**Background**

Builders of small automation cells need a six-axis vertical articulated arm to move light workpieces between trays, fixtures and testers that stand close together. They buy through automation dealers, who install the arms and repair them on site with hand tools. We are a precision machine shop, and expect to make 1,500 arms a year.

**Goals**

- Carry 4 kg, with its centre of gravity up to 80 mm in front of the tool face and 50 mm off the tool's axis.
- Reach 605 mm from the second axis to the wrist centre.
- Turn every joint at 250°/s or more, and the tool about its own axis at 600°/s.
- Turn 300° about the foot. If it runs past the end of that travel at full speed, the main structure must survive.
- Repeat a position within ±0.02 mm.
- Stay put when power fails, and know its position when power returns.
- Bring ten signal lines of 0.5 A from the foot to the forearm. No cable may hang outside the arm.
- Come with a slim pointer for teaching positions.

**Constraints**

- Mass at most 32 kg, so that two people can lift it.
- Width at most 210 mm anywhere, and 110 mm at the forearm.
- It stands upright on the cell's deck, held by four M10 screws on a 132 mm square.
- The tool face follows ISO 9409-1-31.5-4-M5.
- A separate cabinet supplies 200 V three-phase power for each axis and 24 V. The arm takes one main connector, at the rear of the foot.
- Indoor use in dry air, IP40.
- We have no permanent moulds or dies for casting metal, and will not buy any.

**Design reasoning**

## What the load asks of each joint

The load's centre lies 150 mm from the wrist centre along the tool's axis and 50 mm beside it, so its lever is √(150² + 50²) = 158 mm. I estimate the upper arm at 5.6 kg, the elbow at 2.9 kg, the forearm at 1.6 kg and the wrist at 1.0 kg, contents included. To stay safe I place each mass at its link's outer end.

For J2, stretched level: 9.81 × (4 × 0.763 + 1.0 × 0.675 + 1.6 × 0.605 + 2.9 × 0.47 + 5.6 × 0.305) = 76 N m. The other joints follow in the same way. J1 is vertical, so its drive works against inertia, not weight.

## Keeping the drives inside 210 mm

| Choice | Alternative | Why it loses |
|---|---|---|
| J2 motor across the shoulder, with a belt | Motor in line behind the reducer | It would end 59 + 108 = 167 mm from the middle; 105 mm is allowed |
| J1 motor beside its axis | Motor in line | It would block the way of the cables |
| Links held in forks | Links hung on one side | The reducer would carry all the tilt, and the cables would have to pass through it |
| Strain-wave reducers | Planetary reducers | One arcminute of backlash at J2 moves the load 0.2 mm |
| Cast links | Links milled from solid | The upper arm's block would weigh 117 × 130 × 412 mm × 2.7 g/cm³ = 17 kg |

J3 and J5 also get motors lying across their links. The J4 motor lies along the elbow housing. No cable passes J6, so its motor can stand in line.

The upper arm is 305 mm long and the forearm 300 mm, which makes the 605 mm reach.

## Six drives

| Axis | Motor | Belt × reducer | Top speed | Static need | Drive, rated / peak |
|---|---|---|---|---|---|
| J1 | 400 W | 30/24 × 65 | 250°/s, limited | none | 77 / 178 N m |
| J2 | 400 W | 30/20 × 80 | 283°/s | 76 N m | 82 / 178 N m |
| J3 | 200 W | 22/20 × 100 | 309°/s | 31 N m | 52 / 107 N m |
| J4 | 100 W | 32/20 × 50 | 425°/s | 6.9 N m | 19 / 44 N m |
| J5 | 50 W | 26/20 × 80 | 327°/s | 6.9 N m | 7.7 / 16 N m |
| J6 | 30 W | 50 | 680°/s | 2.0 N m | 3.5 / 8.3 N m |

All motors stay below 5,680 rpm, and may run at 6,000. The torques assume that their power is rated at 3,000 rpm: J1 gets 1.27 N m × 81.25 × 0.75 efficiency = 77 N m. At J2 and J5 the motors could give more, and the reducers set the rating. The suppliers must confirm that.

J1's reducer stands on its output and its case turns, so a 64:1 unit gives 65:1. Its input makes 250/6 × 65 = 2,708 rpm, and its grease allows 4,800. Arm and load have at most 4.5 kg m² about J1, so peak torque brings them to speed in 4.5 × 4.36 / 178 = 0.11 s, leaving out the drive's own inertia.

J1 has no second bearing. Its crossed-roller ring bears 258 N m of tilt, against an estimated 241 N m when J2 gives its peak. That leaves 7% on an estimate, so it isn't shown yet: the tilt must be worked out from weighed links with J1 turning, and J2's peak torque cut if it is too high. At J2, J3 and J5 a ball bearing on a hollow journal stands opposite the reducer. Its inner ring floats, with 0.02 mm of play and 0.3 mm endwise, so the reducer alone locates the link.

## Cast links without metal moulds

Five links are sand cast in A356 with cores. The outer walls are about 10 mm thick in the base, and from about 7 in the shoulder, 6 in the upper arm and 5 in the elbow housing and forearm, with less beside some bores. Strength doesn't set them: the upper arm's waist, taken as an elliptical tube of 74 × 99 mm with 6 mm walls, sees 178 N m / 30,700 mm³ = 6 MPa, and A356-T6 bears about 60 MPa in fatigue. Sand asks for 1 to 1.5° of draft, rounded cores and 2 to 4 mm of stock on machined faces. The cheeks of each fork are bored in line.

| Pieces | Material | Process |
|---|---|---|
| Base, shoulder, upper arm, elbow housing, forearm | aluminium A356 | sand cast, milled, painted |
| Wrist housing | aluminium 6061-T6 | milled from a block, painted |
| Tool flange, pointer | stainless steel 303 | turned |
| Journals | steel C45 | turned, blackened |
| Pulleys, J6 motor adapter, pointer holder | aluminium 6061-T6 | turned, then milled or drilled |
| Guide tubes | acetal | turned |
| Motor plates | steel S235 | laser cut, tapped, zinc plated |
| Connector panel, bottom plate, brackets | steel DC01 | laser cut, brackets bent |
| J1 stop bar | steel S355 | laser cut, tapped |
| Covers, arm panels and caps | PC-ABS | injection moulded in colour |

The covers carry no drive load and close the openings for belts and cables. Moulding them in colour saves painting.

## Running past the end of J1

A hardened 10 mm pin on the shoulder, 59.5 mm from the axis, meets a padded steel tongue just beyond ±170°. At peak torque it presses with 178 / 0.0595 = 2,990 N. The tongue is 8 mm thick and tapers. Its worst section lies 27 mm from the pin, where it is 14.2 mm wide: 2,990 × 27 × 6 / (8 × 14.2²) = 300 MPa, below the 355 MPa yield.

In a crash the tongue bends for good. At the 425°/s that J1's motor could give, arm and load would bring up to ½ × 4.5 × 7.42² = 124 J, and the drive's turning parts would add to that. I estimate that the tongue can take 155 J. The bar is then changed from the rear, with the arm left on its deck.

At that speed 155 J isn't enough: the wave generator alone, which I put at 0.0004 kg m², would turn at 482 rad/s and add ½ × 0.0004 × 482² = 46 J, which makes 170 J. The drive may also keep pushing at peak torque while the tongue gives way, by an estimated 22 mm, and so add 2,990 × 0.022 = 66 J. So J1's amplifier in the cabinet is set to 250°/s at most, where all this comes to 170 × (250 / 425)² + 66 = 125 J; the motor's rotor and the pulleys add about 3 J. Longer swings about the foot take more time for it.

## Cables through turning joints

Wires rise through J1's hollow shaft and twist over 318 mm, or 170° / 0.318 m = 535°/m. At J4 they twist over 261 mm: 1,034°/m, close to what I estimate the stiffest pair will bear. Acetal tubes keep them off both fast shafts.

At J2, J3 and J5 the cable lies in a loop round the axis, 298, 275 and 150 mm long, which opens and closes like a clock spring. It then enters the link through the journal, whose bore is 44, 39 or 25 mm.

There are three harnesses, which part at plugs in the base and elbow. The ten signal lines run as five screened pairs between two M12 sockets. Every motor has a brake that holds without power. Two lithium cells keep the encoders' turn counts.

## Building and repairing it

The shoulder goes on the base with its reducer. Upper arm, elbow housing and wrist each hang in the fork before them, and the forearm is screwed to the J4 reducer. In a fork the reducer enters from the right. Its output is screwed up through the left cheek, which bearing and journal then close. Motor plates slide in slots to tension the belts, and their screws are tightened last. Harnesses and covers follow.

Gauge pins at J2, J3 and J5, and notches at J1, J4 and J6, set the zero positions after a repair. The J4 belt comes out under the elbow cap with the forearm left on. The J1 belt comes out from below, so the arm must be unbolted for it.

## Check against the brief

| Target | Verdict |
|---|---|
| 4 kg at 80 and 50 mm | Met by static torque on all axes, with the estimated masses; J2 and J5 have about a tenth or less to spare |
| 605 mm reach | Met |
| 250°/s, tool 600°/s | Met for short moves: 250°/s at J1, 283°/s or more at the others, tool 680°/s. Lifting the full load at 283°/s with the arm level takes 76 × 4.94 / 0.75 = 500 W from J2's 400 W motor, so only briefly; J3, J5 and J6 pass their motors' rated power by up to 12% |
| 300° about the foot | Met: 340° |
| Structure survives an overrun | To be tested at J1's limit of 250°/s, with 59 + 66 + 3 = 128 J against the tongue's estimated 155 J |
| ±0.02 mm | To be tested; at the tool face, 675 mm from J2, it is 6 arcseconds, which the reducer's supplier must confirm |
| Holds and remembers its position | Position kept by the cells for some 16,000 h without power (2 × 2.4 Ah / 0.3 mA); the brakes' hold is to be tested, at J2 with 76 / 120 = 0.63 N m on the motor's shaft |
| Ten lines, no outside cable | Met; cable life to be tested |
| Pointer | Met: it stands 106 mm out of its holder, its outer half at most 10 mm thick |
| 32 kg | Met: 28.15 kg with the pointer |
| 210 mm, forearm 110 mm | Met: 189 and 95 mm |
| Deck and tool face | Met: four M10 on a 132 mm square, four M5 on a 31.5 mm circle; two unevenly placed pin holes let the base seat one way only |
| Cabinet supply, one main connector | Met: 36 pins and an earth |
| IP40 | To be tested, above all at the cover seams |
| Repair on site | Met, but the J1 belt, motor and reducer need the arm off its deck |

The weak spots come from the slim arm, and stay open. J4's wires twist close to their limit, and J5's small cable loop needs a life test; if either fails, that joint's travel must shrink. J1's bearing has little in hand, and its stop bar relies on the speed limit in the cabinet: at 425°/s it would face 170 + 66 = 236 J, more than it can take. The cabinet's maker must confirm that it keeps that limit when an amplifier fails; if not, the tongue must grow. The short motors, the reducers' shafts and the 64:1 ratio are made to order, so their suppliers must confirm them.

design.py (build123d, millimetres) builds the pieces and their assembly, and ends with product, the parts list, where each made piece names the folder of its shop programs. Its other words: bodies: what moves as one, the first standing still; joins: how the copies of a body hold; joints: a tree, each at 0 in the pose drawn; couples: gears, screws, belts and cables; order: each copy with the way it comes from, and how far; show: about six seconds of the product at work; stands: false if it is held, hung or bolted down; mounted: what a wall, door or bench holds; part_of: the larger machine; yearly: how many are made in a year; spec: the ratings, loads, sizes and flows of such a product; drives: what moves each axis; tools: tool points with their payload; harnesses: wires and cables with their ends, holds and runs, cut to length. Part 1 of 4:

FILE: design.py
"""Six-axis vertical articulated arm: 605 mm reach, 4 kg payload, 28 kg.

Each link is drawn upright about its own joint: X forward, Y to the robot's left, Z along the link.
Reducers and belts lie on the right side, support bearings and the harness on the left.
"""

import math
from bisect import bisect
from dataclasses import dataclass, replace
from functools import cache
from itertools import accumulate

from build123d import *


X, Y, Z = Vector(1, 0, 0), Vector(0, 1, 0), Vector(0, 0, 1)
LEFT, RIGHT = 1, -1
STANDING = (Align.CENTER, Align.CENTER, Align.MIN)
HANGING = (Align.CENTER, Align.CENTER, Align.MAX)

# ---------------------------------------------------------------- axes

SEAM_HEIGHT = 181.5
SHOULDER_HEIGHT = 345
ARM_LENGTH = 305
ELBOW_OFFSET = 10
ROLL_SEAM = 164.5
FOREARM_LENGTH = 300
FLANGE_DISTANCE = 70
POSE = {"J1": -38, "J2": 33, "J3": 105, "J4": 0, "J5": 41, "J6": 0}
TRAVEL = {"J1": (-170, 170), "J2": (-120, 120), "J3": (-125, 155), "J4": (-270, 270), "J5": (-120, 120), "J6": (-360, 360)}

# ---------------------------------------------------------------- general sizes

DRAFT = 1.5
STOCK = 2  # on the machined faces of castings
SEAM_GAP = 1
FORK_GAP = 2  # between two raw cast faces
SILL_GAP = 1  # from a cover to a raw cast face
COVER_GAP = 0.5  # from a cover to a machined face
BUTT_GAP = 0.2  # between two covers
COVER_END_DRAFT = 0.6
LEAD_IN = 0.5
BREAK_THROUGH = 0.6  # of a cutter, past a wall
CORE_FILLET = 3
SLIP = 0.03  # comes off pilots and shafts
TUBE_PRESS, PIN_PRESS = 0.06, 0.03
DOWEL_PRESS, DOWEL_SLOT = 0.01, 0.4  # a clocking pin is pressed into its bare link, and slides into a radial slot, so much longer than wide, in the reducer's output
OUTER_RING_PRESS = 0.02  # N7; the bearing is captive between its shoulder and the journal's collar
INNER_RING_PLAY, END_FLOAT = 0.02, 0.3  # g6: the support bearings float, and the reducers locate the links
PITCH = {2: 0.4, 2.5: 0.45, 3: 0.5, 4: 0.7, 5: 0.8, 6: 1, 8: 1.25, 10: 1.5, 12: 1, 15: 1}
CLEARANCE = {2.5: 2.9, 3: 3.4, 4: 4.5, 5: 5.5, 6: 6.6, 10: 11}
CAP_HEAD = {2.5: (4.5, 2), 3: (5.5, 2.5), 4: (7, 3), 5: (8.5, 4), 6: (10, 5), 10: (16, 8)}  # ISO 4762: head, key
BUTTON_HEAD = {3: (5.7, 2), 4: (7.6, 2.5), 6: (10.5, 4)}  # ISO 7380: head, key
COUNTERSUNK_HEAD = {6: (13.44, 4)}  # ISO 10642: head, key
M4_SEAT_D = 9
KEYS = {6: (2, 6, 1.2, 1), 14: (5, 14, 3, 2.3), 22: (2, 10, 1.2, 1), 32: (3, 10, 1.8, 1.4)}  # DIN 6885 A by shaft: width, length, depth in shaft and hub
DATUM_D, WRIST_DATUM_D = 10, 5  # on each hub's axis: both ends of the hub are bored true to it
ZERO_PINS, ZERO_PIN_DEPTH = {"J2": 4, "J3": 4, "J5": 3}, 4.5  # a gauge pin through the left cheek enters the hub at the axis's zero
ZERO_NOTCH = (16, 5, 2)  # length, width, depth: a gauge key enters the notches on both sides of a seam at the axis's zero
ZERO_NOTCH_ROOT = {"J1": 73, "J4": 42.5, "J6": 25}  # from the axis; that of J6 lines up with the tool flange's pin hole

# ---------------------------------------------------------------- drive units
# Motors and reducers are built to order in catalogue frame and gear sizes. The motors' short lengths, J1's ratio, and all shafts, sockets, pin slots
# and screw rings are this robot's own; the bearings and seals of the input shafts lie inside them


@dataclass(frozen=True)
class Bolts:
    count: int
    d: float
    circle: float
    first: float = 0
    used: tuple = ()  # the places that hold a screw, if not all do


@dataclass(frozen=True)
class Motor:
    """AC servomotor with holding brake and absolute encoder; its face is z = 0, its shaft points to +z."""
    watts: int
    frame: float
    corner_d: float
    flange_t: float
    pilot_d: float
    bolts: Bolts
    shaft_d: float
    shaft_l: float
    seat: tuple  # from the shaft's end: to the key, to both ends of the set screw's flat
    lengths: tuple  # stator, brake, encoder
    encoder_d: float
    socket_x: float
    plugs: tuple  # power and brake, encoder
    grams: tuple  # stator, rotor, brake, encoder


@dataclass(frozen=True)
class Reducer:
    """Strain-wave unit with a crossed-roller output bearing; the flange lies below z = 0, barrel and output above."""
    size: int
    ratio: int
    flange_d: float
    flange_t: float
    flange_bolts: Bolts
    barrel_d: float
    barrel_l: float
    output_d: float
    face: float
    output_bolts: Bolts
    dowel: tuple  # diameter, length, depth in the link
    shaft_d: float
    bore: float
    shaft: tuple  # from, to
    seat: tuple  # as a motor's
    grams: tuple  # circular spline, flexspline, wave generator
    wide_race: float = 0  # of an output bearing that is larger than the output
    tail: tuple = (0, 0)  # diameter and length of the case behind the flange
    back_wall: float = 3

    @property
    def race_d(self):
        return self.wide_race or self.output_d

    @property
    def cup_d(self):
        """The size is the flexspline's diameter in tenths of an inch."""
        return round(2.54 * self.size, 1)

    @property
    def back(self):
        return -self.flange_t - self.tail[1]


@dataclass(frozen=True)
class Pulley:
    """HTD pulley: teeth from z = 0, then one rim, then the hub. The two rims of a drive face each other."""
    teeth: int
    pitch: int
    bore: float
    set_screw: tuple  # diameter, length
    hub_d: float = 0
    hub_l: float = 0
    web_holes: Bolts = Bolts(0, 0, 0)  # for the fixture and the puller

    @property
    def screw_in_hub(self):
        return self.hub_l > self.set_screw[0]


@dataclass(frozen=True)
class Tooth:
    cord: float  # from the tips to the pitch line
    groove_d: float
    depth: float
    width: float
    rim_t: float
    rim_h: float
    belt_width: float
    belt_back: float
    flare: tuple  # of a groove's mouth: diameter, centre above the tips


@dataclass(frozen=True)
class Strip:
    """A tie bracket; the bundle is tied along its tip, or across it."""
    face: tuple  # the one that is screwed down, and on round the bends
    t: float = 1.5
    crosswise: bool = False


# Servo faces: 60 frame with pilot 50 and circle 70, 40 frame with pilot 30 and circle 46, 25 frame with pilot 20 and circle 28.
MOTOR_400 = Motor(400, 60, 78, 6, 50, Bolts(4, 4, 70, 45), 14, 25, (5, 11, 18.5), (66, 22, 20), 53, 17, ("Micro-Fit 2x3", "DF11 2x7"), (900, 300, 330, 70))
MOTOR_200 = replace(MOTOR_400, watts=200, lengths=(48, 22, 20), grams=(600, 200, 330, 70))
MOTOR_100 = Motor(100, 40, 52, 5, 30, Bolts(2, 3, 46, 45), 6, 11.5, (1, 1.5, 5), (52, 18, 15), 35, 9, ("Nano-Fit 2x3", "DF11 2x7"), (320, 100, 140, 40))
MOTOR_50 = replace(MOTOR_100, watts=50, lengths=(32, 18, 15), grams=(200, 60, 140, 40))
MOTOR_30 = Motor(30, 25, 33, 5, 20, Bolts(2, 2.5, 28, 45), 5, 12, (), (46, 17, 13), 25, 7.5, ("DF11 2x3", "JST SH 7"), (120, 35, 50, 15))
PLUG_SIZE = {"Micro-Fit 2x3": (9.9, 6.9, 6), "Nano-Fit 2x3": (8.5, 6.5, 6), "DF11 2x3": (8, 5, 4.5), "DF11 2x7": (16, 5, 4.5), "JST SH 7": (8, 2.8, 2.5)}
MOTOR_PILOT_H = 2.5
FLAT_DEPTH = 0.5
RUNNING_GAP = 0.1

# J1 and J5 are flat units, 43 and 24 mm long; J2, J3 and J4 have long cups, and are 52, 45 and 45 mm long.
# J1 has no support bearing: its crossed-roller ring bears 258 N m of tilt. Its greased input may turn at 4,800 rpm at most.
J2_UNIT = Reducer(25, 80, 107, 10, Bolts(8, 5, 95), 86, 38, 66, 42, Bolts(8, 6, 54, 22.5), (5, 12, 5), 32, 26, (-34, 37), (5, 1.5, 6.5), (950, 250, 350))
J1_UNIT = Reducer(32, 64, 134, 10, Bolts(8, 5, 118, 22.5), 100, 20, 66, 24, J2_UNIT.output_bolts, (5, 12, 5), 32, 26, (-15.5, 54), (2, 4, 9), (1220, 400, 600), 85, (100, 9))
J3_UNIT = Reducer(20, 100, 90, 8, Bolts(8, 4, 81), 72, 33, 54, 37, Bolts(8, 5, 42, 22.5), (4, 10, 3.5), 14, 0, (-30, 14), (3, 1.5, 6.5), (650, 180, 180))
J4_UNIT = Reducer(17, 50, 79, 8, Bolts(8, 3, 71.5, 22.5), 63, 15, 46, 19, Bolts(6, 4, 36), (3, 8, 3), 22, 18, (-42.5, 15), (2, 8.5, 12), (480, 100, 110), tail=(58, 18))
# J5's output screws stand on both sides of the J6 motor, which lies across the output.
J5_UNIT = Reducer(14, 80, 55, 4.5, Bolts(6, 3, 49, 30), 42, 16.5, 34, 19.5, Bolts(12, 3, 28, used=(1, 5, 6, 7, 11)), (3, 6, 2), 6, 0, (-12.3, 10), (1, 2.3, 5.8), (110, 55, 55), 36)
J6_UNIT = Reducer(11, 50, 46, 6, Bolts(6, 2.5, 40.5), 35, 14, 24, 17, Bolts(4, 3, 13, 45), (2, 6, 2), 14, 5, (-6, 9.5), (), (95, 35, 35), 29, back_wall=5)
J6_SET_SCREW, J6_SET_SCREW_TURNS = (3, 4), (90, 210)  # thread and length; they press on two flats of the motor's shaft, and are reached through the flange
TAIL_PLAY, J1_GREASE_CIRCLE = 0.5, 112

HTD = {
    5: Tooth(0.57, 3.2, 2.15, 11, 1.5, 2.5, 9, 1.6, (5, 1.5)),
    3: Tooth(0.38, 1.9, 1.2, 6.5, 0.8, 1.5, 6, 1.2, (3, 1)),
}
HOLLOW_PULLEY = Pulley(30, 5, 32, (4, 6), 44, 7)
J1_PULLEY = Pulley(30, 5, 32, (4, 5), 40, 4)
J1_MOTOR_PULLEY = Pulley(24, 5, 14, (4, 6), web_holes=Bolts(2, 3.4, 22, 90))
ARM_MOTOR_PULLEY = Pulley(20, 5, 14, (4, 6), 26, 7)
J3_PULLEY = Pulley(22, 5, 14, (4, 6), 26, 7)
J4_PULLEY = Pulley(32, 3, 22, (3, 4), 31, 7)
J5_PULLEY = Pulley(26, 3, 6, (3, 4))
SMALL_MOTOR_PULLEY = Pulley(20, 3, 6, (3, 4))
BELTS = {  # pitch length, driven pulley, motor pulley
    "J1": (255, J1_PULLEY, J1_MOTOR_PULLEY),
    "J2": (350, HOLLOW_PULLEY, ARM_MOTOR_PULLEY),
    "J3": (425, J3_PULLEY, ARM_MOTOR_PULLEY),
    "J4": (135, J4_PULLEY, SMALL_MOTOR_PULLEY),
    "J5": (237, J5_PULLEY, SMALL_MOTOR_PULLEY),
}
BEARINGS = {"J2": (55, 72, 9), "J3": (45, 58, 7), "J5": (30, 37, 4)}  # 6811, 6809, 6706
SEALS = {"J1": (100, 108, 4), "J2": (86, 94, 4), "J3": (72, 80, 4), "J6": (40, 47, 4)}  # the large ones come with the reducers
LIP_SQUEEZE, SEAL_PRESS, END_CAP_SQUEEZE = 0.6, 0.2, 0.8  # on the diameter
TUBES = {"J1": (24, 20, 86, 46), "J4": (16.5, 13.5, 63, 26)}  # outside, bore, length, lip
TUBE_LIP_T, TUBE_LEDGE, TUBE_COLLAR_L = 1.5, 2, 3
LARGE_PLATE_T, SMALL_PLATE_T = 4, 3
LARGE_SLOT, SMALL_SLOT = 3, 2.5  # travel of the motor plates for tensioning
MOTOR_PLAY, PLATE_PLAY = 0.8, 1  # to the casting, all along that travel
LARGE_EAR, SMALL_EAR = 6.5, 4.2
SMALL_PLATE_SCREWS = ((15.5, 25), (15.5, -25))
STRIP_WIDTH, STRIP_SCREWS = 16, ((0, 4), (0, -4))
STRIP_NOTCH, STRIP_SLOT = (4.5, 4, 4), (3, 5)  # from the tip, length, depth; length and width of the slot for a tie across the tip
LOOP_STRIPS = {  # each reaches out through a journal, and carries the moving end of the joint's cable loop
    joint: Strip(((-4, 0), (9, 0), (9, height), (27, height)), 2, True) for joint, height in (("J2", 65.5), ("J3", 81))
}
LOOP_FOOT = -10.5  # from the axis to their screws
LOOP_TURNS = {"J2": 105, "J3": 135, "J5": 170}  # where a loop ends on its link, from the front toward the tool
LOOP_CLIPS = {"J2": Bolts(1, 3, 87, -10), "J3": Bolts(1, 3, 79, -15), "J5": Bolts(1, 3, 34.5, 155)}  # where it starts, on the journal
ELBOW_STRIP = Strip(((-5, 0), (11, 0), (11, -26), (-36, -26)), crosswise=True)
FOREARM_STRIP = Strip(((-5, 0), (9, 0), (9, 43)))
CLIP_POST = (5, 18, 5)  # hexagon spacer M3: flats, length, stud
SMALL_CLIP, LARGE_CLIP = (5, 7), (8, 8.5)  # bore, from the screw to the bundle
CLIP_WALL, CLIP_WIDTH, CLIP_THREAD = 1, 8, 4
TIE_MOUNT = (11, 9, 6.5, 2)  # from the screw to the bridge, width, height, floor
STOP_PADS = {"J1": (12, 7, 1), "J2": (14, 24, 2), "J3": (12, 24, 1)}
WASHER = (3.2, 7, 0.5)  # ISO 7089 M3
GREASE_PLUG, J1_GREASE_PLUG, ACCESS_PLUG = (4, 3), (6, 6), (8, 5)  # thread, length
O_RING, O_RING_SEAT = (4, 1), 0.75  # bore and cord; depth
EARTH_SCREWS, TOOTHED_WASHER_T, LUG_T = {4: (10, 3), 3: (8, 2)}, 0.5, 0.8  # by thread: length, ring lugs under the head

# ---------------------------------------------------------------- base, from the mounting face

BARREL_D = 156
BASE_TOP = SEAM_HEIGHT - SEAM_GAP / 2
BASE_WALL = 10
FOOT_SIZE, FOOT_T, FOOT_CORNER, FOOT_BLEND = 160, 14, 14, 12
ANCHOR_PITCH, ANCHOR_SEAT_D, ANCHOR_SEAT, ANCHOR_LENGTH = 132, 20, 12, 25
LOCATING_PINS = ((42, -72), (-50, 72))  # 6 H7, so placed that the base seats one way only
BOX_BACK, BOX_WIDTH, BOX_TOP, BOX_EDGE = -135, 110, 175, 6  # connector box
PANEL_WINDOW = (84, 16, 168)  # width, from, to
PANEL = (104, 6, 172, 3)  # width, from, to, thickness
PANEL_SCREWS = tuple((y, z) for y in (-47, 47) for z in (14, 87, 160))
DECK_TOP, DECK_T = 159, 8
DECK_HOLE_D = 38
J1_SEAT = 174
J1_MOTOR_FACE = 115
J1_POSTS, POST_D = ((-22, 42), (18, 42), (18, -42), (-22, -42)), 16
HATCH = (64, -100, 40)  # radius, back, half width
HATCH_LEDGE, HATCH_RECESS, BOTTOM_PLATE_T = 9, 5, 2
BOTTOM_SCREWS = ((68, 0), (0, 68), (0, -68), (-104, 30), (-104, -30))
STOP_RADIUS, STOP_PIN, STOP_PIN_SEAT = 59.5, (10, 35), 13.5  # the hardened pin passes through the reducer's steel flange, and clocks it
# Just past the ends of J1's travel the pin meets the padded tongue of the stop bar, which holds the drive's peak torque.
# In a crash at speed the tongue bends along its taper and takes up the energy; the bar is then changed through the panel window.
STOP_TONGUE = ((-51.5, 5), (-105, 19))  # place and width of tip and root
STOP_HEAD, STOP_BAR_T, STOP_ROOT_FILLET = (-133, 70), 8, 5  # back and width of its head
STOP_SCREWS = tuple((x, y) for x in (-126, -111) for y in (-28, 28))
STOP_SCREW, STOP_SCREW_SINK, STOP_SLOT = (6, 16), 1, (48, 2)  # thread and length; the slot's width, and its play above and below the tongue
EARTH_BOSS = (12, 10)  # diameter, length
BRACKET_T, BRACKET_WIDTH, BRACKET_X, BRACKET_Y, BRACKET_DROP, BRACKET_FINGER = 2, 16, 37, -5, 84, 8
BRACKET_SCREWS = ((BRACKET_X, -17), (BRACKET_X, -27))
CONNECTOR_Z, CONNECTOR_FLANGE, CONNECTOR_BODY_D, CONNECTOR_DEPTH = 62, 52, 40, 8
CONNECTOR_BOLTS, CONNECTOR_FLANGE_T = Bolts(4, 3, 61, 45), 4
CONNECTOR_INSERT = (36, 12, 9)  # diameter, face, pins
CONNECTOR_PINS = (Bolts(18, 1.6, 30), Bolts(12, 1.6, 20), Bolts(6, 1.6, 10), Bolts(1, 1.6, 0))  # phases, brakes, encoder bus, earth
EARTH_PIN_LEAD = 2  # it mates first
SOCKET_PINS = (Bolts(9, 0.6, 6), Bolts(3, 0.6, 2.5), Bolts(5, 0.6, 10))  # the last ring is on the shell, for the screens
SOCKET_THREAD, SOCKET_NOSE, SOCKET_FLATS = 15, 9.5, 13.5  # rear-mounted by an M15x1 thread with two flats
SOCKET_COLLAR, SOCKET_DEPTH = (18, 15, 2), 4  # behind the wall: the collar's diameter, flats and thickness; to the cups
SOCKET_INSERT_D, SOCKET_MOUTH = 8.2, 9  # M12x1 female face, IEC 61076-2-101: the insert, and how far the plug goes in
SOCKET_PLAY, DUST_CAP = 0.2, (16, 2.5, 6)  # the cap's diameter, head and thread
BASE_SOCKET, EARTH_STUD = (29, 27), (-29, 27)
SOCKET_NUT, EARTH_NUT, STANDOFF_D = (SOCKET_THREAD, 17, 2.5), (4, 7, 3.2), 4.2
BOARD = (76, 58, 1.6)
BOARD_Z, BOARD_STANDOFF, BOARD_HOLE_PITCH = 123, 10, (68, 50)
CELL_HOLDERS, HOLDER_RIVETS, HOLDER_RIVET_D = ((-26, 17), (-26, -2)), ((2.75, 6), (49.23, -6)), 2.64  # AA holder 2460

# ---------------------------------------------------------------- shoulder, from the J2 axis
# A skin's rows: z, back, front, half width, and how square the section is along X and along Y (2 is an ellipse).

SHOULDER_SKIN = (
    (-170, -78, 78, 78, 2, 2),
    (-152, -78, 78, 78.5, 2, 2),
    (-115, -75, 76, 84, 2.1, 2.5),
    (-75, -64, 63, 86, 2.1, 4),
    (-35, -59, 59, 88, 2, 7),
    (0, -59, 59, 88, 2, 9),
)
SHOULDER_BOTTOM = SEAM_HEIGHT + SEAM_GAP / 2 - SHOULDER_HEIGHT
SHOULDER_FLOOR, SHOULDER_WALL = -146, 7
SHOULDER_FORK = 39
SADDLE = ((-85, -122.5), (8, -64), (85, -94))
SADDLE_PADS = (-50, 52)
SHOULDER_SEAT, SHOULDER_RIM = 49, 59
CHEEK_POCKET_HALF = 45
SILL = {LEFT: -141, RIGHT: -153}  # the right one is lower to pass the motor
PAD = (38, 14, 1, 81)  # length, height, rise above the sill, face
PAD_LAND = (21, 8)  # half length and corner of the raw land round the pad
PAD_SCREW_PITCH, PAD_PIN_D = 20, 4
SILL_STEP, SILL_SEAL = 25.5, (40, 4, 1.5)  # half length of the cover's step over that land; half length, width and thickness of the tape that closes it
INDEX_LUG, INDEX_SCREW = (85, 22, 14), (81, 0, SHOULDER_BOTTOM + 8)  # reach, width, height; the seat of the screw in it
SHOULDER_COVER_SCREWS = ((-49.5, -125), (49.5, -125), (-49.5, -36), (49.5, -36))
SILL_SCREWS = ((34.5, 6), (43, 6.5))  # from the middle, above the sill
CROWN_SCREW = Bolts(1, 3, J2_UNIT.flange_bolts.circle, -67.5)
GREASE_INLET = (-76, 0, -155.5)  # of J1, in the back wall
J2_MOTOR_X, ENCODER_ROOM_D, BRAKE_ROOM_D = 13, 58, 62
J2_PLATE_SCREWS = ((36, -71), (-23, -71), (-28, -125))
SHOULDER_WINDOW = ((-43, -131), (43, -131), (43, -86), (8, -72), (-43, -104))
SHOULDER_TIE, SHOULDER_TIE_TURN = (-18, -69), 15

# ---------------------------------------------------------------- upper arm, from the J2 axis

ARM_SKIN = (
    (0, -54, 54, 44, 2, 12),
    (42, -55, 49, 42, 2.3, 7),
    (75, -57, 42, 46, 2.1, 3.6),
    (103, -59, 38, 65, 2.1, 3),
    (135, -61, 35, 83, 2.8, 4.4),
    (200, -63, 38, 94.5, 2.8, 5.2),
    (260, -56, 48, 94, 2.1, 5.8),
    (305, -53, 53, 92, 2, 6.5),
)
ARM_WALL, ARM_ROOM = 6, 43
FEED_RIBS, FEED_RIB_D = ((-47, 21), (46, 16), (-32, -36), (32, -36)), 18  # across the inside of the hub: through them the risers feed the reducer's drum
HUB_HALF = SHOULDER_FORK - FORK_GAP
HUB_RELIEF_RADIUS = 60
HUB_RELIEF = ((-200, 220), (0, 70), (200, 190))  # the flats end where the shoulder's cheeks pass at full travel
HUB_WALL = 9
ARM_FORK = 48.5
CROTCH = ((-85, 174), (-22, 218), (60, 108))
CROTCH_PADS = (-56, 30)
ARM_SEAT, ARM_RIM, J3_MOTOR_SEAT = 55.5, 59.5, 51.5
ARM_SILL, ARM_COVER_SEAM = 103, 180
ARM_PANEL_SCREWS = ((-41, 118), (17, 118), (-53.5, 174), (26, 174))
ARM_COVER_SCREWS = {side: ((-54, 189), (28, 189), (-46, 275), front) for side, front in ((LEFT, (35, 231)), (RIGHT, (42, 275)))}
GATE_WEB, GATE_WEB_DRAFT = 26, 4  # inner edge of the web in an arm cover's open end, which takes the gate
JOURNAL_COVER_SCREWS = {"J2": replace(CROWN_SCREW, first=-CROWN_SCREW.first), "J3": Bolts(1, 3, J3_UNIT.flange_bolts.circle, 10)}
J3_MOTOR_X, J3_MOTOR_TURN = -14, -53
J3_PLATE_SCREWS = ((-41, 175), (-29, 197), (-8, 192))
ARM_WINDOW = ((-34, 107), (8, 107), (8, 160), (-8, 178), (-34, 178))
ARM_TIE, ARM_TIE_TURN = (-8, 185), 70

# ---------------------------------------------------------------- elbow housing, from the J3 axis

ELBOW_SKIN = (
    (0, -54, 54, 52, 2, 10),
    (45, -55, 51, 50, 2.6, 7),
    (105, -55, 47, 46, 3.2, 3.6),
    (172, -53, 32, 46, 2.6, 2.6),
)
ELBOW_HALF = ARM_FORK - FORK_GAP
ELBOW_END = ROLL_SEAM - SEAM_GAP / 2
ELBOW_WALL, ELBOW_HUB_WALL, ELBOW_BULKHEAD, CAP_SEAT_T = 5, 6, 10, 9
ELBOW_RELIEF = (52, 76, 1.2)  # the sides are dished from one radius to a step at the other; its height
J4_SEAT, J4_MOTOR_FACE, J4_OPENING_D = 148, 100, 60
J4_MOTOR_TURN = 22  # about J4 to the left, where the motor passes the J3 reducer
J4_LEDGES, J4_LEDGE_T = ((-18, -2, 21.5, 44), (-44, -28, -13, 3)), 9  # from and to in X and Y; the motor plate hangs under them
LEDGE_CUTTER, LEDGE_SWEEP = (36, 12), ((-2, 0), (-2, 14), (-21, 14), (-21, -6))  # a T-slot cutter faces their undersides: diameter, neck
J4_PLATE_SCREWS, ACCESS_PLUG_Z = ((-10, 26), (-32, -5)), (-50.5, -39.5)  # a driver reaches them through the plugged holes in the round end
ELBOW_CAP = (45, -22, 103)  # rim, from, to; J3's back stop lands on the casting beyond it
ELBOW_CAP_SCREWS = tuple((y, z) for y in (-35.5, 35.5) for z in (-6, 58))
CAP_PLUG = (38, 10, 15)  # place, hole, head
ELBOW_WINDOW = (-23, 32.5, 3, ELBOW_CAP[2] - COVER_GAP)  # from and to in Y and Z: the J4 belt, motor and plate go in by it
HOSE_SCREW = (-53.5, 0, 135)  # on top of the housing, for the clip of a user's hose

# ---------------------------------------------------------------- forearm, from the wrist centre

FOREARM_SKIN = (
    (-142, -43, 43, 45.5, 2.6, 2.4),
    (-105, -41, 41, 47.5, 3, 6),
    (-50, -38, 38, 47.5, 2.6, 10),
    (0, -36, 36, 47.5, 2, 14),
)
FOREARM_START = ROLL_SEAM + SEAM_GAP / 2 - FOREARM_LENGTH
FOREARM_WALL, FOREARM_BACK_WALL = 5, 7
FOREARM_FORK, FORK_ROOT = 26.5, -56
FOREARM_SEAT, J5_SEAT = 31.5, 32.5  # of the journal and of the drive
FOREARM_RIM, FOREARM_SILL = 36, -128
FOREARM_COVER_SCREWS = {side: ((-28, -118), (28, -118), (-13.5, 29), (31.5, -5), *more) for side, more in ((LEFT, [(-31, -29)]), (RIGHT, []))}
FOREARM_WINDOW = (46, -124, -63)  # width, from, to
FOREARM_CLIP = (30, -80)
WIRE_CHANNEL, CHANNEL_DEPTH = (19, 27, -72, -8), 3  # from and to in X and Z: in it the wrist's wires pass under their own loop
END_CAP = (45, 4)
OUTLET_FACE, SOCKET_Z, AIR_PORT_Z = 38, -110.5, -86
SOCKET_SEAT_D, AIR_SEAT_D = 24, 20  # a box spanner enters the first, round the socket's nut
OUTLET_THREAD, BLANKING_DEPTH = 12, 6  # M12x1

# ---------------------------------------------------------------- wrist, from its centre

WRIST_HALF = 25
WRIST_DEPTH, WRIST_CORNER, WRIST_BACK, WRIST_NOSE = 54, 22, -31, 62
WRIST_HUB = (23, 3)  # half length and corner of the square stretch between the cheeks, which backs the bearing all round
WRIST_HUB_WALL, WRIST_POCKET = 3, (37, 14.5, 24.5, 8)  # length, left side, floor, corner
WRIST_GROOVE = (19, 13.5, 6)  # width, reach and corner of the groove in that wall, in which the J6 motor lies
GROOVE_WINDOW = (15.5, 31, 2)  # width, length and corner of the opening that gives the groove square edges in the pilot's floor
WRIST_WEB, WRIST_WINDOW = 20, (3.5, 17, 22, 6)  # the web under the bearing; from, to, length and corner of its two windows
WRIST_POST, WRIST_DUCT = (0, 5), ((9.5, 13), 10, 28)  # the wires' way to the back: place, diameter, depth
WRIST_CAP = (20, 15, 3)  # height, crown radius, draft
WRIST_CAP_BOLTS, WRIST_CAP_NOTCH = Bolts(2, 2.5, 44, 90), 7
J6_SEAT, J6_OPENING_D, ADAPTER_T, ADAPTER_SINK = 41, 34, 4, 2.7
# Tool face ISO 9409-1-31.5-4-M5: pilot 40 h8, recess 20 H7 x 6, four M5 x 8, pin hole 5 H7 x 7.
TOOL_PILOT_D, TOOL_RECESS, TOOL_BOLTS, TOOL_THREAD, TOOL_PIN = 40, (20, 6), Bolts(4, 5, 31.5, 45), 8, (5, 7)
TOOL_FLANGE_T = 14
HOLDER_T = 5
HOLDER_SPIGOT, POINTER_SHANK_D, POINTER_PRESS, TOOL_PIN_PRESS = 4, 14, 0.04, 0.02
POINTER = ((20, 0), (20, 10), (10, 52), (9, 92), (1, 106))  # diameter, distance from the holder

COVER_WALL, THIN_COVER_WALL, FOREARM_COVER_WALL, BOSS_WALL, HEAD_PLAY = 2.5, 2, 1.5, 1.5, 0.7
COVER_FILLET = COVER_WALL / 2  # inside a shoulder cover's end wall
WELL_LAND = 0.6  # where an arm cover's flank gets this thin beside a screw's well, the well opens through it


# ================================================================ places


def spot(origin, z=Z, x=X):
    return Location(Plane(origin, x_dir=x, z_dir=z))


def turned_over(z):
    return spot((0, 0, z), -Z)


def point(frame, *at):
    return (frame * Pos(*at)).position


def way(frame, direction):
    return point(frame, *direction) - frame.position


def polar(radius, angle):
    return radius * math.cos(math.radians(angle)), radius * math.sin(math.radians(angle))


def ring(bolts, z=0, frame=Location()):
    return [point(frame, *polar(bolts.circle / 2, bolts.first + 360 * k / bolts.count), z) for k in bolts.used or range(bolts.count)]


def on_side(points, y):
    return [Vector(x, y, z) for x, z in points]


def on_level(points, z):
    return [Vector(x, y, z) for x, y in points]


def on_end(points, x):
    return [Vector(x, y, z) for y, z in points]


def corners(length, width):
    return [(sx * length / 2, sy * width / 2) for sx in (1, -1) for sy in (1, -1)]


def dowel_of(unit):
    """The clocking pin stands midway between two output screws."""
    bolts = unit.output_bolts
    return Bolts(1, unit.dowel[0], max(bolts.circle, 0.75 * unit.output_d), bolts.first + (0 if bolts.used else 180 / bolts.count))


def grease_port(unit):
    return Bolts(1, GREASE_PLUG[0], J1_GREASE_CIRCLE if unit is J1_UNIT else unit.race_d - 9, 180)


def journal_bolts(unit):
    return replace(unit.flange_bolts, count=4, first=45)


def zero_pin(joint, unit):
    return Bolts(1, ZERO_PINS[joint], unit.flange_bolts.circle, 90)


def clip_on_journal(joint, toward):
    """Its bundle lies outward (X) or inward of its screw."""
    screw = LOOP_CLIPS[joint]
    return Rot(0, 0, screw.first) * spot((screw.circle / 2, 0, -JOURNALS[joint][2]), -Z, toward)


def pitch_radius(pulley):
    return pulley.teeth * pulley.pitch / math.tau


def tip_radius(pulley):
    return pitch_radius(pulley) - HTD[pulley.pitch].cord


def set_screw_height(pulley):
    tooth = HTD[pulley.pitch]
    return tooth.width + tooth.rim_t + pulley.hub_l / 2 if pulley.screw_in_hub else tooth.width / 2


def centres(joint):
    length, driven, driver = BELTS[joint]
    free = length - math.pi * (pitch_radius(driven) + pitch_radius(driver))
    return (free + math.sqrt(free**2 - 8 * (pitch_radius(driven) - pitch_radius(driver)) ** 2)) / 4


J2_MOTOR_Z = -math.sqrt(centres("J2") ** 2 - J2_MOTOR_X**2)
J3_MOTOR_Z = ARM_LENGTH - math.sqrt(centres("J3") ** 2 - J3_MOTOR_X**2)

# Each reducer as the link before it and the link behind it see it.
J1_IN_BASE, J1_IN_SHOULDER = spot((0, 0, J1_SEAT), -Z, -X), spot((0, 0, J1_SEAT - SHOULDER_HEIGHT), -Z)
J2_IN_SHOULDER = J2_IN_ARM = spot((0, -SHOULDER_SEAT, 0), Y)
J3_IN_ARM, J3_IN_ELBOW = spot((0, -ARM_SEAT, ARM_LENGTH), Y), spot((0, -ARM_SEAT, 0), Y)
J4_IN_ELBOW, J4_IN_FOREARM = Pos(-ELBOW_OFFSET, 0, J4_SEAT), Pos(0, 0, J4_SEAT - FOREARM_LENGTH)
J5_IN_FOREARM = J5_IN_WRIST = spot((0, -J5_SEAT, 0), Y)
J6_IN_WRIST, J6_IN_FLANGE = Pos(0, 0, J6_SEAT), Pos(0, 0, J6_SEAT - FLANGE_DISTANCE)

# Motors, journals and the user's socket in the links that carry them.
J1_MOTOR = spot((-centres("J1"), 0, J1_MOTOR_FACE), Z, -X)
J2_MOTOR = spot((J2_MOTOR_X, -SHOULDER_SEAT, J2_MOTOR_Z), -Y, -X)
J3_MOTOR = spot((J3_MOTOR_X, -J3_MOTOR_SEAT, J3_MOTOR_Z), -Y) * Rot(0, 0, J3_MOTOR_TURN)
J4_MOTOR = spot(Vector(*polar(centres("J4"), J4_MOTOR_TURN), J4_MOTOR_FACE) - X * ELBOW_OFFSET, Z, -X)
J5_PLATE = spot((0, -J5_SEAT, -centres("J5")), -Y, Z)
J5_MOTOR = J5_PLATE * Rot(0, 0, 180)
J6_MOTOR = spot((0, 0, J6_SEAT - J6_UNIT.flange_t - ADAPTER_T), Z, -X)
J2_JOURNAL = spot((0, SHOULDER_SEAT, 0), -Y)
J3_JOURNAL = spot((0, ARM_SEAT, ARM_LENGTH), -Y)
J5_JOURNAL = spot((0, FOREARM_SEAT, 0), -Y)
JOURNALS = {  # reducer opposite, from its seat to the hub, flange thickness, cable bore
    "J2": (J2_UNIT, SHOULDER_SEAT - HUB_HALF, SHOULDER_RIM - SHOULDER_SEAT, 44),
    "J3": (J3_UNIT, ARM_SEAT - ELBOW_HALF, ARM_RIM - ARM_SEAT, 39),
    "J5": (J5_UNIT, FOREARM_SEAT - WRIST_HALF, 2.5, 25),
}
FOREARM_SOCKET = spot((FOREARM_WALL - OUTLET_FACE, 0, SOCKET_Z), -X, Z)

# Brackets and clips for the harness
TIE_MOUNTS = {
    "shoulder": spot(*on_side([SHOULDER_TIE], SHOULDER_SEAT), Y) * Rot(0, 0, -SHOULDER_TIE_TURN),
    "upper arm": spot(*on_side([ARM_TIE], ARM_RIM), Y) * Rot(0, 0, -ARM_TIE_TURN),
}
LOOP_TIES = {
    joint: spot(Y * wall, Y) * Rot(0, 0, -LOOP_TURNS[joint]) * Pos(LOOP_FOOT, 0)
    for joint, wall in (("J2", J2_UNIT.face + HUB_WALL - SHOULDER_SEAT), ("J3", J3_UNIT.face + ELBOW_HUB_WALL - ARM_SEAT))
}
ELBOW_TIE = spot((-ELBOW_CAP[0], 18, -6), -X, Z)
FOREARM_TIE = spot((0, -FOREARM_FORK, -116), Y, Z)
CLIPS = {  # link, place, size
    "J2_fixed": ("shoulder", J2_JOURNAL * clip_on_journal("J2", -X), LARGE_CLIP),
    "J3_fixed": ("upper arm", J3_JOURNAL * clip_on_journal("J3", -X), LARGE_CLIP),
    "J5_fixed": ("forearm", J5_JOURNAL * clip_on_journal("J5", X), SMALL_CLIP),
    "J5_moving": ("wrist", spot(*on_side([WRIST_POST], WRIST_WEB + CLIP_POST[1]), Y) * Rot(0, 0, -LOOP_TURNS["J5"]), SMALL_CLIP),
    "cheek": ("forearm", spot(*on_side([FOREARM_CLIP], FOREARM_RIM), Y, -X), SMALL_CLIP),
}

EARTH_POINTS = {  # on a bare machined face of each link, x along the lugs; thread and its length
    "base": (spot((-112, -34, 88), -X, Y), 4, EARTH_BOSS[1]),
    "shoulder": (spot((30, SHOULDER_SEAT, -64), Y, -X), 4, SHOULDER_SEAT - SHOULDER_FORK),
    "upper arm": (spot((-36, ARM_RIM, 215), Y, X), 4, ARM_RIM - ARM_FORK),
    "elbow": (spot((-ELBOW_CAP[0], -12, -4), -X, Z), 4, CAP_SEAT_T),
    "forearm": (spot((-28, FOREARM_RIM, -70), Y, -Z), 4, FOREARM_RIM - FOREARM_FORK),
    "wrist": (spot((-21.5, 0, WRIST_BACK), -Z, Y) * Rot(0, 0, 25), 3, 6),
}


# ================================================================ sculpted skins


def between(keys, values, key):
    """The point for key, on straight lines through the values."""
    i = min(max(bisect(keys, key), 1), len(keys) - 1)
    share = (key - keys[i - 1]) / (keys[i] - keys[i - 1])
    return [a + (b - a) * share for a, b in zip(values[i - 1], values[i])]


def skin_quarter(back, front, half, p, q):
    """A quarter of a superellipse, leaning in by the draft from the parting at y = 0."""
    deep, lean = (front - back) / 2, math.tan(math.radians(DRAFT))
    turns = [math.pi / 8 * (1 - math.cos(k * math.pi / 200)) ** 2 for k in range(201)]
    widths = [half * math.sin(t) ** (2 / q) for t in turns]
    return [((deep - lean * y) * max(math.cos(t), 0) ** (2 / p), y) for t, y in zip(turns, widths)]


def round_end_quarter(meridian, height):
    """A quarter of the section at height through the body that the meridian sweeps about Y."""
    deep, keys = math.sqrt(meridian[0][0] ** 2 - height**2), [-radius for radius, _ in meridian]
    steps = [deep * math.cos(k * math.pi / 400) for k in range(1, 201)]
    return [(deep, 0), *((x, between(keys, meridian, -math.hypot(x, height))[1]) for x in steps)]


def skin_section(z, mid, fine):
    deep, half = fine[0][0], fine[-1][1]
    run = [0, *accumulate(math.hypot((a[0] - b[0]) / deep, (a[1] - b[1]) / half) for a, b in zip(fine, fine[1:]))]
    quarter = [between(run, fine, k * run[-1] / 8) for k in range(8)]
    dx, dy = (20 * (b - a) for a, b in zip(fine[0], between(run, fine, run[-1] / 160)))
    flank = [*quarter, (0, half), *((-x, y) for x, y in reversed(quarter))]
    return Wire([
        Edge.make_spline(
            [Vector(mid + side * x, side * y, z) for x, y in flank],
            [Vector(dx, rise * dy) * side for rise in (1, -1)],
            parameters=list(range(len(flank))),
            scale=False,
        )
        for side in (LEFT, RIGHT)
    ])


def skin_row(rows, z):
    """The row at z, on curves that pass through the given rows without overshoot."""
    z = min(max(z, rows[0][0]), rows[-1][0])
    rates = [[(v - u) / (b[0] - a[0]) for u, v in zip(a, b)] for a, b in zip(rows, rows[1:])]
    slopes = [rates[0], *([2 * p * q / (p + q) if p * q > 0 else 0 for p, q in zip(a, b)] for a, b in zip(rates, rates[1:])), rates[-1]]
    k = min(bisect([row[0] for row in rows], z), len(rates)) - 1
    h = rows[k + 1][0] - rows[k][0]
    t = (z - rows[k][0]) / h
    weights = ((1 + 2 * t) * (1 - t) ** 2, t * t * (3 - 2 * t), t * (1 - t) ** 2 * h, t * t * (t - 1) * h)
    return [sum(w * v for w, v in zip(weights, values)) for values in zip(rows[k], rows[k + 1], slopes[k], slopes[k + 1])]


@cache
def skin(rows, wall, round_start, round_end):
    """A link's outer body, or the room that lies wall inside it. A round end is a barrel about Y."""

    def inset(z):
        row, below, above = (skin_row(rows, z + dz) for dz in (0, -1, 1))
        return [z, *(row[i] + inward * wall * math.hypot(1, (above[i] - below[i]) / 2) for i, inward in ((1, 1), (2, -1), (3, -1))), *row[4:]]

    def barrel(row, outward):
        heights = [polar(row[2], angle)[1] for angle in (12, 24, 35, 46, 56, 64, 70, 74, 77, 79.5, 82, 84.5, 87)]
        return [skin_section(row[0] + outward * height, 0, round_end_quarter(skin_quarter(*row[1:]), height)) for height in heights]

    start, length = rows[0][0], rows[-1][0] - rows[0][0]
    count = round(length / 13)
    laid = [inset(start + length * k / count) for k in range(count + 1)]
    sections = [skin_section(row[0], (row[1] + row[2]) / 2, skin_quarter(*row[1:])) for row in laid]
    return Solid.make_loft((barrel(laid[0], -1)[::-1] if round_start else []) + sections + (barrel(laid[-1], 1) if round_end else []))


def shoulder_skin(wall=0):
    return skin(SHOULDER_SKIN, wall, False, True)


def arm_skin(wall=0):
    return skin(ARM_SKIN, wall, True, True)


def elbow_skin(wall=0):
    return skin(ELBOW_SKIN, wall, True, False)


def forearm_skin(wall=0):
    return skin(FOREARM_SKIN, wall, False, True)


# ================================================================ features

FAR = 400


def outline(points, corner=0):
    with BuildSketch(mode=Mode.PRIVATE) as sketch:
        turn = sum(a[0] * b[1] - a[1] * b[0] for a, b in zip(points, [*points[1:], points[0]]))
        Polygon(*(points if turn > 0 else points[::-1]), align=None)
        if corner:
            fillet(sketch.vertices(), corner)
    return sketch.sketch.face()


def oblong(x0, x1, y0, y1, corner=0):
    return outline([(x0, y0), (x1, y0), (x1, y1), (x0, y1)], corner)


def side_plane(y):
    """Sketch x and y are the link's X and Z."""
    return Plane.XZ.offset(-y)


def across(face, y0, y1):
    return Solid.extrude(side_plane(y0) * face, Y * (y1 - y0))


def rod(d, start, direction, length):
    return Solid.make_cylinder(d / 2, length, Plane(start, z_dir=direction))


def chamfered_shaft(d, start, end):
    tip = d - 2 * LEAD_IN
    return turned([(0, start), (tip, start), (d, start + LEAD_IN), (d, end - LEAD_IN), (tip, end), (0, end)])


def turned(profile):
    """A body of revolution about Z through (diameter, z) corners."""
    return Solid.revolve(Plane.XZ * outline([(d / 2, z) for d, z in profile]), 360, Axis.Z)


def cored_block(points, half, corner=2 * CORE_FILLET):
    """A room across the link with all its edges rounded."""
    block = across(outline(points, corner), -half, half)
    return block.fillet(CORE_FILLET, [edge for edge in block.edges() if abs(edge.center().Y) > half / 2])


def fork_slot(floor, half):
    """The room between a fork's cheeks, above the given floor line."""
    return cored_block([*floor, (floor[-1][0], FAR), (floor[0][0], FAR)], half)


def cover_zone(side, rim, start, end=FAR, draft=COVER_END_DRAFT):
    """All that lies beyond a cover's rim, between its two drafted ends."""
    lean = 50 * math.tan(math.radians(draft))
    profile = outline([(side * rim, start), (side * rim, end), (side * (rim + 50), end - lean), (side * (rim + 50), start + lean)])
    return Solid.extrude(Plane.YZ.offset(-FAR / 2) * profile, X * FAR)


def cover_seat(side, rim, sill):
    """What a casting leaves free for its cover."""
    return cover_zone(side, rim, sill, draft=-1.1)


@dataclass(frozen=True)
class Holes:
    """Like holes; kind is drilled, countersunk, tapped, reamed, spotfaced, milled or bored (a fit)."""
    name: str
    kind: str
    mouths: list
    into: Vector
    d: float
    depth: float
    through: bool = False
    lead: float = LEAD_IN

    @property
    def drill_d(self):
        return {"tapped": self.d - PITCH.get(self.d, 0), "reamed": round(self.d) - 0.2}.get(self.kind, self.d)

    @property
    def drill_depth(self):
        return self.depth + {"tapped": (3 + self.through) * PITCH.get(self.d, 0), "reamed": 1}.get(self.kind, 0)

    def solids(self):
        floor = self.depth + BREAK_THROUGH * (self.through and self.kind == "milled")
        profile = [(0, 0), (self.d, 0), (self.d, floor), (0, floor)]
        if self.kind in ("bored", "countersunk") and self.lead:
            profile[1:2] = [(self.d + 2 * self.lead, 0), (self.d, self.lead)]
        if self.kind == "tapped" and self.through:
            profile[2:] = [(self.d, self.depth + 2 * PITCH[self.d]), (0, self.depth)]
        if self.kind in ("tapped", "reamed"):
            profile[-1:] = [(self.drill_d, profile[-2][1]), (self.drill_d, self.drill_depth), (0, self.drill_depth + 0.18 * self.drill_d)]
        hole = turned(profile)
        return [Plane(mouth, z_dir=self.into) * hole for mouth in self.mouths]


@dataclass(frozen=True)
class Pocket:
    name: str
    mouth: Face
    into: Vector
    depth: float
    through: bool = False

    def solids(self):
        return [Solid.extrude(self.mouth, self.into * (self.depth + BREAK_THROUGH * self.through))]


def machine(cuts):
    for cut in cuts:
        add(cut.solids(), mode=Mode.SUBTRACT)


def output_seat(unit, frame, mouth, wall):
    """Pilot, screw holes and blind pin hole by which a link sits on a reducer's output."""
    into = way(frame, Z)
    return [
        Holes("output pilot", "bored", [point(frame, 0, 0, mouth)], into, unit.output_d, unit.face - mouth),
        Holes("output screws", "drilled", ring(unit.output_bolts, unit.face, frame), into, CLEARANCE[unit.output_bolts.d], wall, True),
        Holes("output pin", "reamed", ring(dowel_of(unit), unit.face, frame), into, unit.dowel[0] - DOWEL_PRESS, unit.dowel[2]),
    ]


def tube_seat(joint, mouth, wall):
    """The link traps the guide tube's lip against the reducer."""
    lip, depth = TUBES[joint][3], TUBE_LIP_T + RUNNING_GAP
    return [
        Holes("lip recess", "milled", [mouth], Z, lip + 1, depth),
        Holes("harness hole", "milled", [mouth + Z * depth], Z, lip - 2 * TUBE_LEDGE, wall - depth, True),
    ]


def hub_cuts(joint, unit, frame, half, wall, web=0):
    """A hub that hangs in a fork: the reducer enters on the right, the support bearing on the left, where a web may lie under it."""
    seat, (_, bearing_d, bearing_w) = frame.position.Y, BEARINGS[joint]
    floor, inside = unit.barrel_l + 1, web or seat + unit.face + wall
    datum = (WRIST_DATUM_D, web - WRIST_POCKET[1]) if web else (DATUM_D, wall + STOCK)
    cuts = [
        Holes("reducer room", "milled", [-Y * half], Y, unit.barrel_d + 2, half + seat + floor),
        *output_seat(unit, frame, floor, wall),
        Holes("screw access", "milled", [Y * half], -Y, bearing_d - bearing_w / 2, half - inside),
        Holes("bearing seat", "bored", [Y * half], -Y, bearing_d - OUTER_RING_PRESS, bearing_w),
        Holes("datum hole", "reamed", [Y * inside], -Y, *datum, True),
        Holes("hub zero pin", "reamed", ring(zero_pin(joint, unit), 0, spot(Y * half, -Y)), -Y, ZERO_PINS[joint], ZERO_PIN_DEPTH),
    ]
    if joint in SEALS:
        cuts.append(Holes("seal seat", "bored", [-Y * half], Y, *SEALS[joint][1:]))
    return cuts


def hub_boss(unit, frame, wall):
    """The cast drum that closes round a reducer inside its hub."""
    top, drum = unit.face + wall + STOCK, unit.barrel_d + 14
    return frame * Rot(0, 0, 90) * turned([(0, 0), (drum, 0), (drum, unit.barrel_l + 4), (unit.output_d + 12, top), (0, top)])


def socket_hole():
    """Its flats keep the signal socket from turning."""
    with BuildSketch(mode=Mode.PRIVATE) as hole:
        Circle(SOCKET_THREAD / 2 + SOCKET_PLAY)
        Rectangle(SOCKET_FLATS + 2 * SOCKET_PLAY, FAR, mode=Mode.INTERSECT)
        fillet(hole.vertices(), 2)
    return hole.sketch.face()


def fork_cuts(joint, unit, drive, journal, fork):
    """The bores and screw rings of a fork's two cheeks, which are bored in line."""
    cuts = [Holes("cheek zero pin", "reamed", ring(zero_pin(joint, unit), 0, journal), -Y, ZERO_PINS[joint], journal.position.Y - fork, True)]
    for name, frame, bolts in (("reducer", drive, unit.flange_bolts), ("journal", journal, journal_bolts(unit))):
        into, cheek = way(frame, Z), abs(frame.position.Y) - fork
        cuts.append(Holes(f"{name} bore", "bored", [frame.position], into, unit.barrel_d, cheek, True))
        cuts.append(Holes(f"{name} screws", "tapped", ring(bolts, 0, frame), into, bolts.d, cheek, True))
    return cuts


def tie_bracket_screws(place, wall):
    return Holes("tie bracket screws", "tapped", [point(place, *at, -wall) for at in STRIP_SCREWS], way(place, Z), 3, wall, True)


def earth_hole(link):
    place, d, length = EARTH_POINTS[link]
    return Holes("earth screw", "tapped", [place.position], way(place, -Z), d, length, True)


def zero_notch(joint, seam):
    """In the face z = 0 of seam, open toward its x."""
    (length, width, depth), root = ZERO_NOTCH, ZERO_NOTCH_ROOT[joint]
    return Pocket("zero notch", seam * oblong(root, root + length, -width / 2, width / 2, depth), way(seam, -Z), depth)


def slid(points, travel):
    """The points at both ends of a travel."""
    return [tuple(Vector(at) + travel * end / 2) for at in points for end in (1, -1)]


def motor_window(motor, at, slot, depth):
    """In a right cheek; it follows the motor along its slots."""
    corner = motor.frame / 10 + 2
    side = motor.frame + 2 * (MOTOR_PLAY - corner)
    middles = [point(at, *place) for place in corners(side, side)]
    return Pocket("motor window", side_plane(at.position.Y) * hull(slid([(p.X, p.Z) for p in middles], Y * slot), corner), Y, depth, True)

def hull(points, radius):
    """The convex outline that passes radius outside the points."""

    def chain(ordered):
        kept = []
        for p in map(Vector, ordered):
            while len(kept) > 1 and (kept[-1] - kept[-2]).cross(p - kept[-1]).Z < 1e-6:
                kept.pop()
            kept.append(p)
        return kept[:-1]

    ordered = sorted((round(p[0], 6), round(p[1], 6)) for p in points)
    return Face(Wire.make_polygon(chain(ordered) + chain(ordered[::-1])).offset_2d(radius))


@dataclass(frozen=True)
class Moulding:
    """A cover as its outer body and the room in it; both stand on the rim plane."""
    outer: Solid
    room: Solid
    rim: Plane


def well_mouth(outer, place, width):
    """Opens a screw's well through the leaning flank beside it, which then ends in a land."""
    flank = outer.faces().sort_by(SortBy.AREA)[-1]
    mouth = Plane(place.origin, x_dir=X * math.copysign(1, place.origin.X), z_dir=place.z_dir)
    hits = flank.find_intersection_points(Axis(mouth.from_local_coords((width / 2 + WELL_LAND, 0)), place.z_dir))
    lip = round(max(mouth.to_local_coords(at).Z for at, _ in hits), 1)
    return mouth.offset(lip) * Solid.extrude_taper(oblong(0, 2 * width, -width / 2, width / 2), Z * 40, -1)


def moulding(outer, room, rim, screws, d, floor, notch=0, opened=()):
    """Sinks each screw into a boss of its own; the wells of those in opened have a mouth in the flank."""
    height, sink = 40, notch or CAP_HEAD[d][0] + HEAD_PLAY
    flare = 2 * height * math.tan(math.radians(1))
    well = turned([(0, -1), (CLEARANCE[d], -1), (CLEARANCE[d], floor), (sink, floor), (sink + flare, height), (0, height)])
    boss = turned([(0, -1), (sink + 2 * BOSS_WALL, -1), (sink + 2 * BOSS_WALL + flare, height), (0, height)])
    places = [Plane(at, x_dir=rim.x_dir, z_dir=rim.z_dir) for at in screws]
    mouths = [well_mouth(outer, Plane(at, z_dir=rim.z_dir), sink) for at in opened]
    return Moulding(outer.cut(*[place * well for place in places], *mouths), room.cut(*[place * boss for place in places]), rim)


def side_cover(link_skin, side, rim, span, screws, d=3, wall=COVER_WALL, on_sill=True, notches=(None, None), corner=0, opened=()):
    """At a sill the cover has an end wall, which stands on the rim; notches come out of its body and its room."""
    zones = [cover_zone(side, rim, span[0] + inset, *span[1:]) for inset in (0, wall * on_sill)]
    outer, room = (zone.cut(notch) if notch else zone for zone, notch in zip(zones, notches))
    plane = Plane((0, side * rim, 0), x_dir=X, z_dir=Y * side)
    room = link_skin(wall) & room
    if corner:
        roof = room.faces().filter_by(GeomType.BSPLINE).sort_by(SortBy.AREA)[-1]
        room = room.fillet(corner, [edge for edge in roof.edges() if abs(edge.center().Y) > rim + corner])
    return moulding(link_skin() & outer, room, plane, on_side(screws, side * rim), d, wall, opened=on_side(opened, side * rim))


def make_cover(form):
    with BuildPart() as cover:
        add(form.outer)
        add(form.room, mode=Mode.SUBTRACT)
    return cover.part


# ================================================================ base


def hatch_outline(margin):
    radius, back, half = HATCH
    with BuildSketch(mode=Mode.PRIVATE) as sketch:
        Circle(radius + margin)
        add(oblong(back - margin, 0, -half - margin, half + margin))
        fillet([v for v in sketch.vertices() if v.X < 0], 10)
    return sketch.sketch.face()


def foot_block(height):
    lean = math.tan(math.radians(1)) * FOOT_SIZE / 2
    with BuildPart(mode=Mode.PRIVATE) as foot:
        with BuildSketch(Plane.XZ):
            add(oblong(-FOOT_SIZE / 2 - lean, FOOT_SIZE / 2 + lean, -FOOT_T, height + lean))
        extrude(amount=FOOT_SIZE / 2, both=True, taper=1)
        fillet([e for e in foot.edges() if abs(e.tangent_at().Z) > 0.9 and abs(e.center().Y) > 1], FOOT_CORNER)
    return foot.part


def base_blank(stock=0):
    """Foot, blend, barrel and connector box as cast; stock lies on the underside, the top and the panel face."""
    toe, top = BARREL_D / 2 + FOOT_BLEND, FOOT_T + FOOT_BLEND - LEAD_IN
    with BuildPart() as blank:
        with BuildSketch(Plane.XZ):
            add(oblong(0, toe, 0, top))
            with Locations((toe, top)):
                Circle(FOOT_BLEND, mode=Mode.SUBTRACT)
        revolve(axis=Axis.Z)
        add(foot_block(BOX_TOP), mode=Mode.INTERSECT)
        add(foot_block(FOOT_T))
        add(turned([(0, 0), (BARREL_D, 0), (BARREL_D, BASE_TOP + stock), (0, BASE_TOP + stock)]))
        with BuildPart() as box:
            with BuildSketch(Plane.XZ):
                add(oblong(BOX_BACK - 2 * BOX_EDGE, 0, -FOOT_T, BOX_TOP))
            extrude(amount=BOX_WIDTH / 2, both=True, taper=1)
            fillet(box.edges().filter_by(Axis.X).group_by(Axis.Z)[-2], BOX_EDGE)
        add(across(oblong(BOX_BACK - stock, FAR, -stock, FAR), -FAR, FAR), mode=Mode.INTERSECT)
    return blank.part


def base_room():
    inside, under, boss = BARREL_D - 2 * BASE_WALL, DECK_TOP - DECK_T, J1_SEAT - J1_UNIT.face - HUB_WALL - STOCK
    half = BOX_WIDTH / 2 - BASE_WALL
    with BuildPart() as room:
        add(across(oblong(BOX_BACK + BASE_WALL, -BASE_WALL, FOOT_T, BOX_TOP - BASE_WALL), -half, half))
        fillet(room.edges(), 4)
        add(rod(BARREL_D, (0, 0, under), Z, FAR), mode=Mode.SUBTRACT)
        add(turned([(0, FOOT_T), (inside - 6, FOOT_T), (inside, FOOT_T + 3), (inside, under - 3), (inside - 6, under), (0, under)]))
        add(turned([(0, boss), (J1_UNIT.output_d + 14, boss), (J1_UNIT.barrel_d + 26, under), (0, under)]), mode=Mode.SUBTRACT)
        add([rod(POST_D, at, Z, FAR) for at in on_level(J1_POSTS, J1_MOTOR_FACE + LARGE_PLATE_T - 2)], mode=Mode.SUBTRACT)
        with BuildSketch(Plane(EARTH_POINTS["base"][0]).offset(STOCK)):
            SlotCenterPoint((-2 * BASE_WALL, 0), (0, 0), EARTH_BOSS[0])
        extrude(amount=-EARTH_BOSS[1] - STOCK, mode=Mode.SUBTRACT)
        add(stop_slot())
    return room.part


def stop_slot():
    """From the connector box into the well round the J1 reducer, with room for the tongue to bend."""
    (width, play), top = STOP_SLOT, PANEL_WINDOW[2]
    return across(oblong(STOP_TONGUE[1][0], -STOP_RADIUS, top - STOP_BAR_T - play, top + play, CORE_FILLET), -width / 2, width / 2)


def base_cuts():
    floor, posts = J1_UNIT.barrel_l + 1, J1_MOTOR_FACE + LARGE_PLATE_T
    width, low, high = PANEL_WINDOW
    anchors, stop_d = corners(ANCHOR_PITCH, ANCHOR_PITCH), CLEARANCE[STOP_SCREW[0]]
    sink = (COUNTERSUNK_HEAD[STOP_SCREW[0]][0] - stop_d) / 2 + STOP_SCREW_SINK
    return [
        Pocket("plate recess", hatch_outline(HATCH_LEDGE), Z, HATCH_RECESS),
        Pocket("hatch", Pos(0, 0, HATCH_RECESS) * hatch_outline(0), Z, FOOT_T - HATCH_RECESS, True),
        Holes("anchor holes", "drilled", on_level(anchors, 0), Z, CLEARANCE[10], FOOT_T + STOCK, True),
        Holes("locating pins", "reamed", on_level(LOCATING_PINS, 0), Z, 6, 8),
        Holes("bottom plate screws", "tapped", on_level(BOTTOM_SCREWS, HATCH_RECESS), Z, 3, 5),
        Holes("post faces", "spotfaced", on_level(J1_POSTS, posts - 2), Z, POST_D + 4, 2),
        Holes("motor plate screws", "tapped", on_level(J1_POSTS, posts), Z, 4, 10),
        Holes("output screw seats", "spotfaced", ring(J1_UNIT.output_bolts, J1_UNIT.face + HUB_WALL + STOCK, J1_IN_BASE), Z, 14, STOCK),
        Holes("well", "milled", [Z * BASE_TOP], -Z, BARREL_D - 2 * BASE_WALL + 2, BASE_TOP - DECK_TOP),
        zero_notch("J1", Pos(0, 0, BASE_TOP)),
        Holes("reducer room", "milled", [Z * DECK_TOP], -Z, J1_UNIT.barrel_d + 2, DECK_TOP - J1_SEAT + floor),
        Holes("seal seat", "bored", [Z * DECK_TOP], -Z, *SEALS["J1"][1:]),
        *output_seat(J1_UNIT, J1_IN_BASE, floor, HUB_WALL + STOCK),
        Holes("shaft hole", "milled", [Z * (J1_SEAT - J1_UNIT.face)], -Z, DECK_HOLE_D, HUB_WALL + STOCK, True),
        Holes("anchor seats", "spotfaced", on_level(anchors, FOOT_T + STOCK), -Z, ANCHOR_SEAT_D, FOOT_T + STOCK - ANCHOR_SEAT),
        Pocket("panel window", Plane.YZ.offset(BOX_BACK) * oblong(-width / 2, width / 2, low, high, 7), X, BASE_WALL + 1, True),
        Pocket("stop bar seat", Plane.YZ.offset(BOX_BACK) * oblong(-width / 2, width / 2, high - 2 * STOP_BAR_T, high, 7), X, STOP_TONGUE[1][0] + 2 * STOCK - BOX_BACK),
        Holes("stop bar screws", "countersunk", on_level(STOP_SCREWS, BOX_TOP), -Z, stop_d, BASE_WALL, True, sink),
        Holes("panel screws", "tapped", on_end(PANEL_SCREWS, BOX_BACK), X, 4, BASE_WALL),
        Holes("earth face", "spotfaced", [point(EARTH_POINTS["base"][0], 0, 0, STOCK)], X, EARTH_BOSS[0] + 2, STOCK),
        earth_hole("base"),
    ]


def make_base():
    with BuildPart() as base:
        add(base_blank())
        add(base_room(), mode=Mode.SUBTRACT)
        machine(base_cuts())
    return base.part
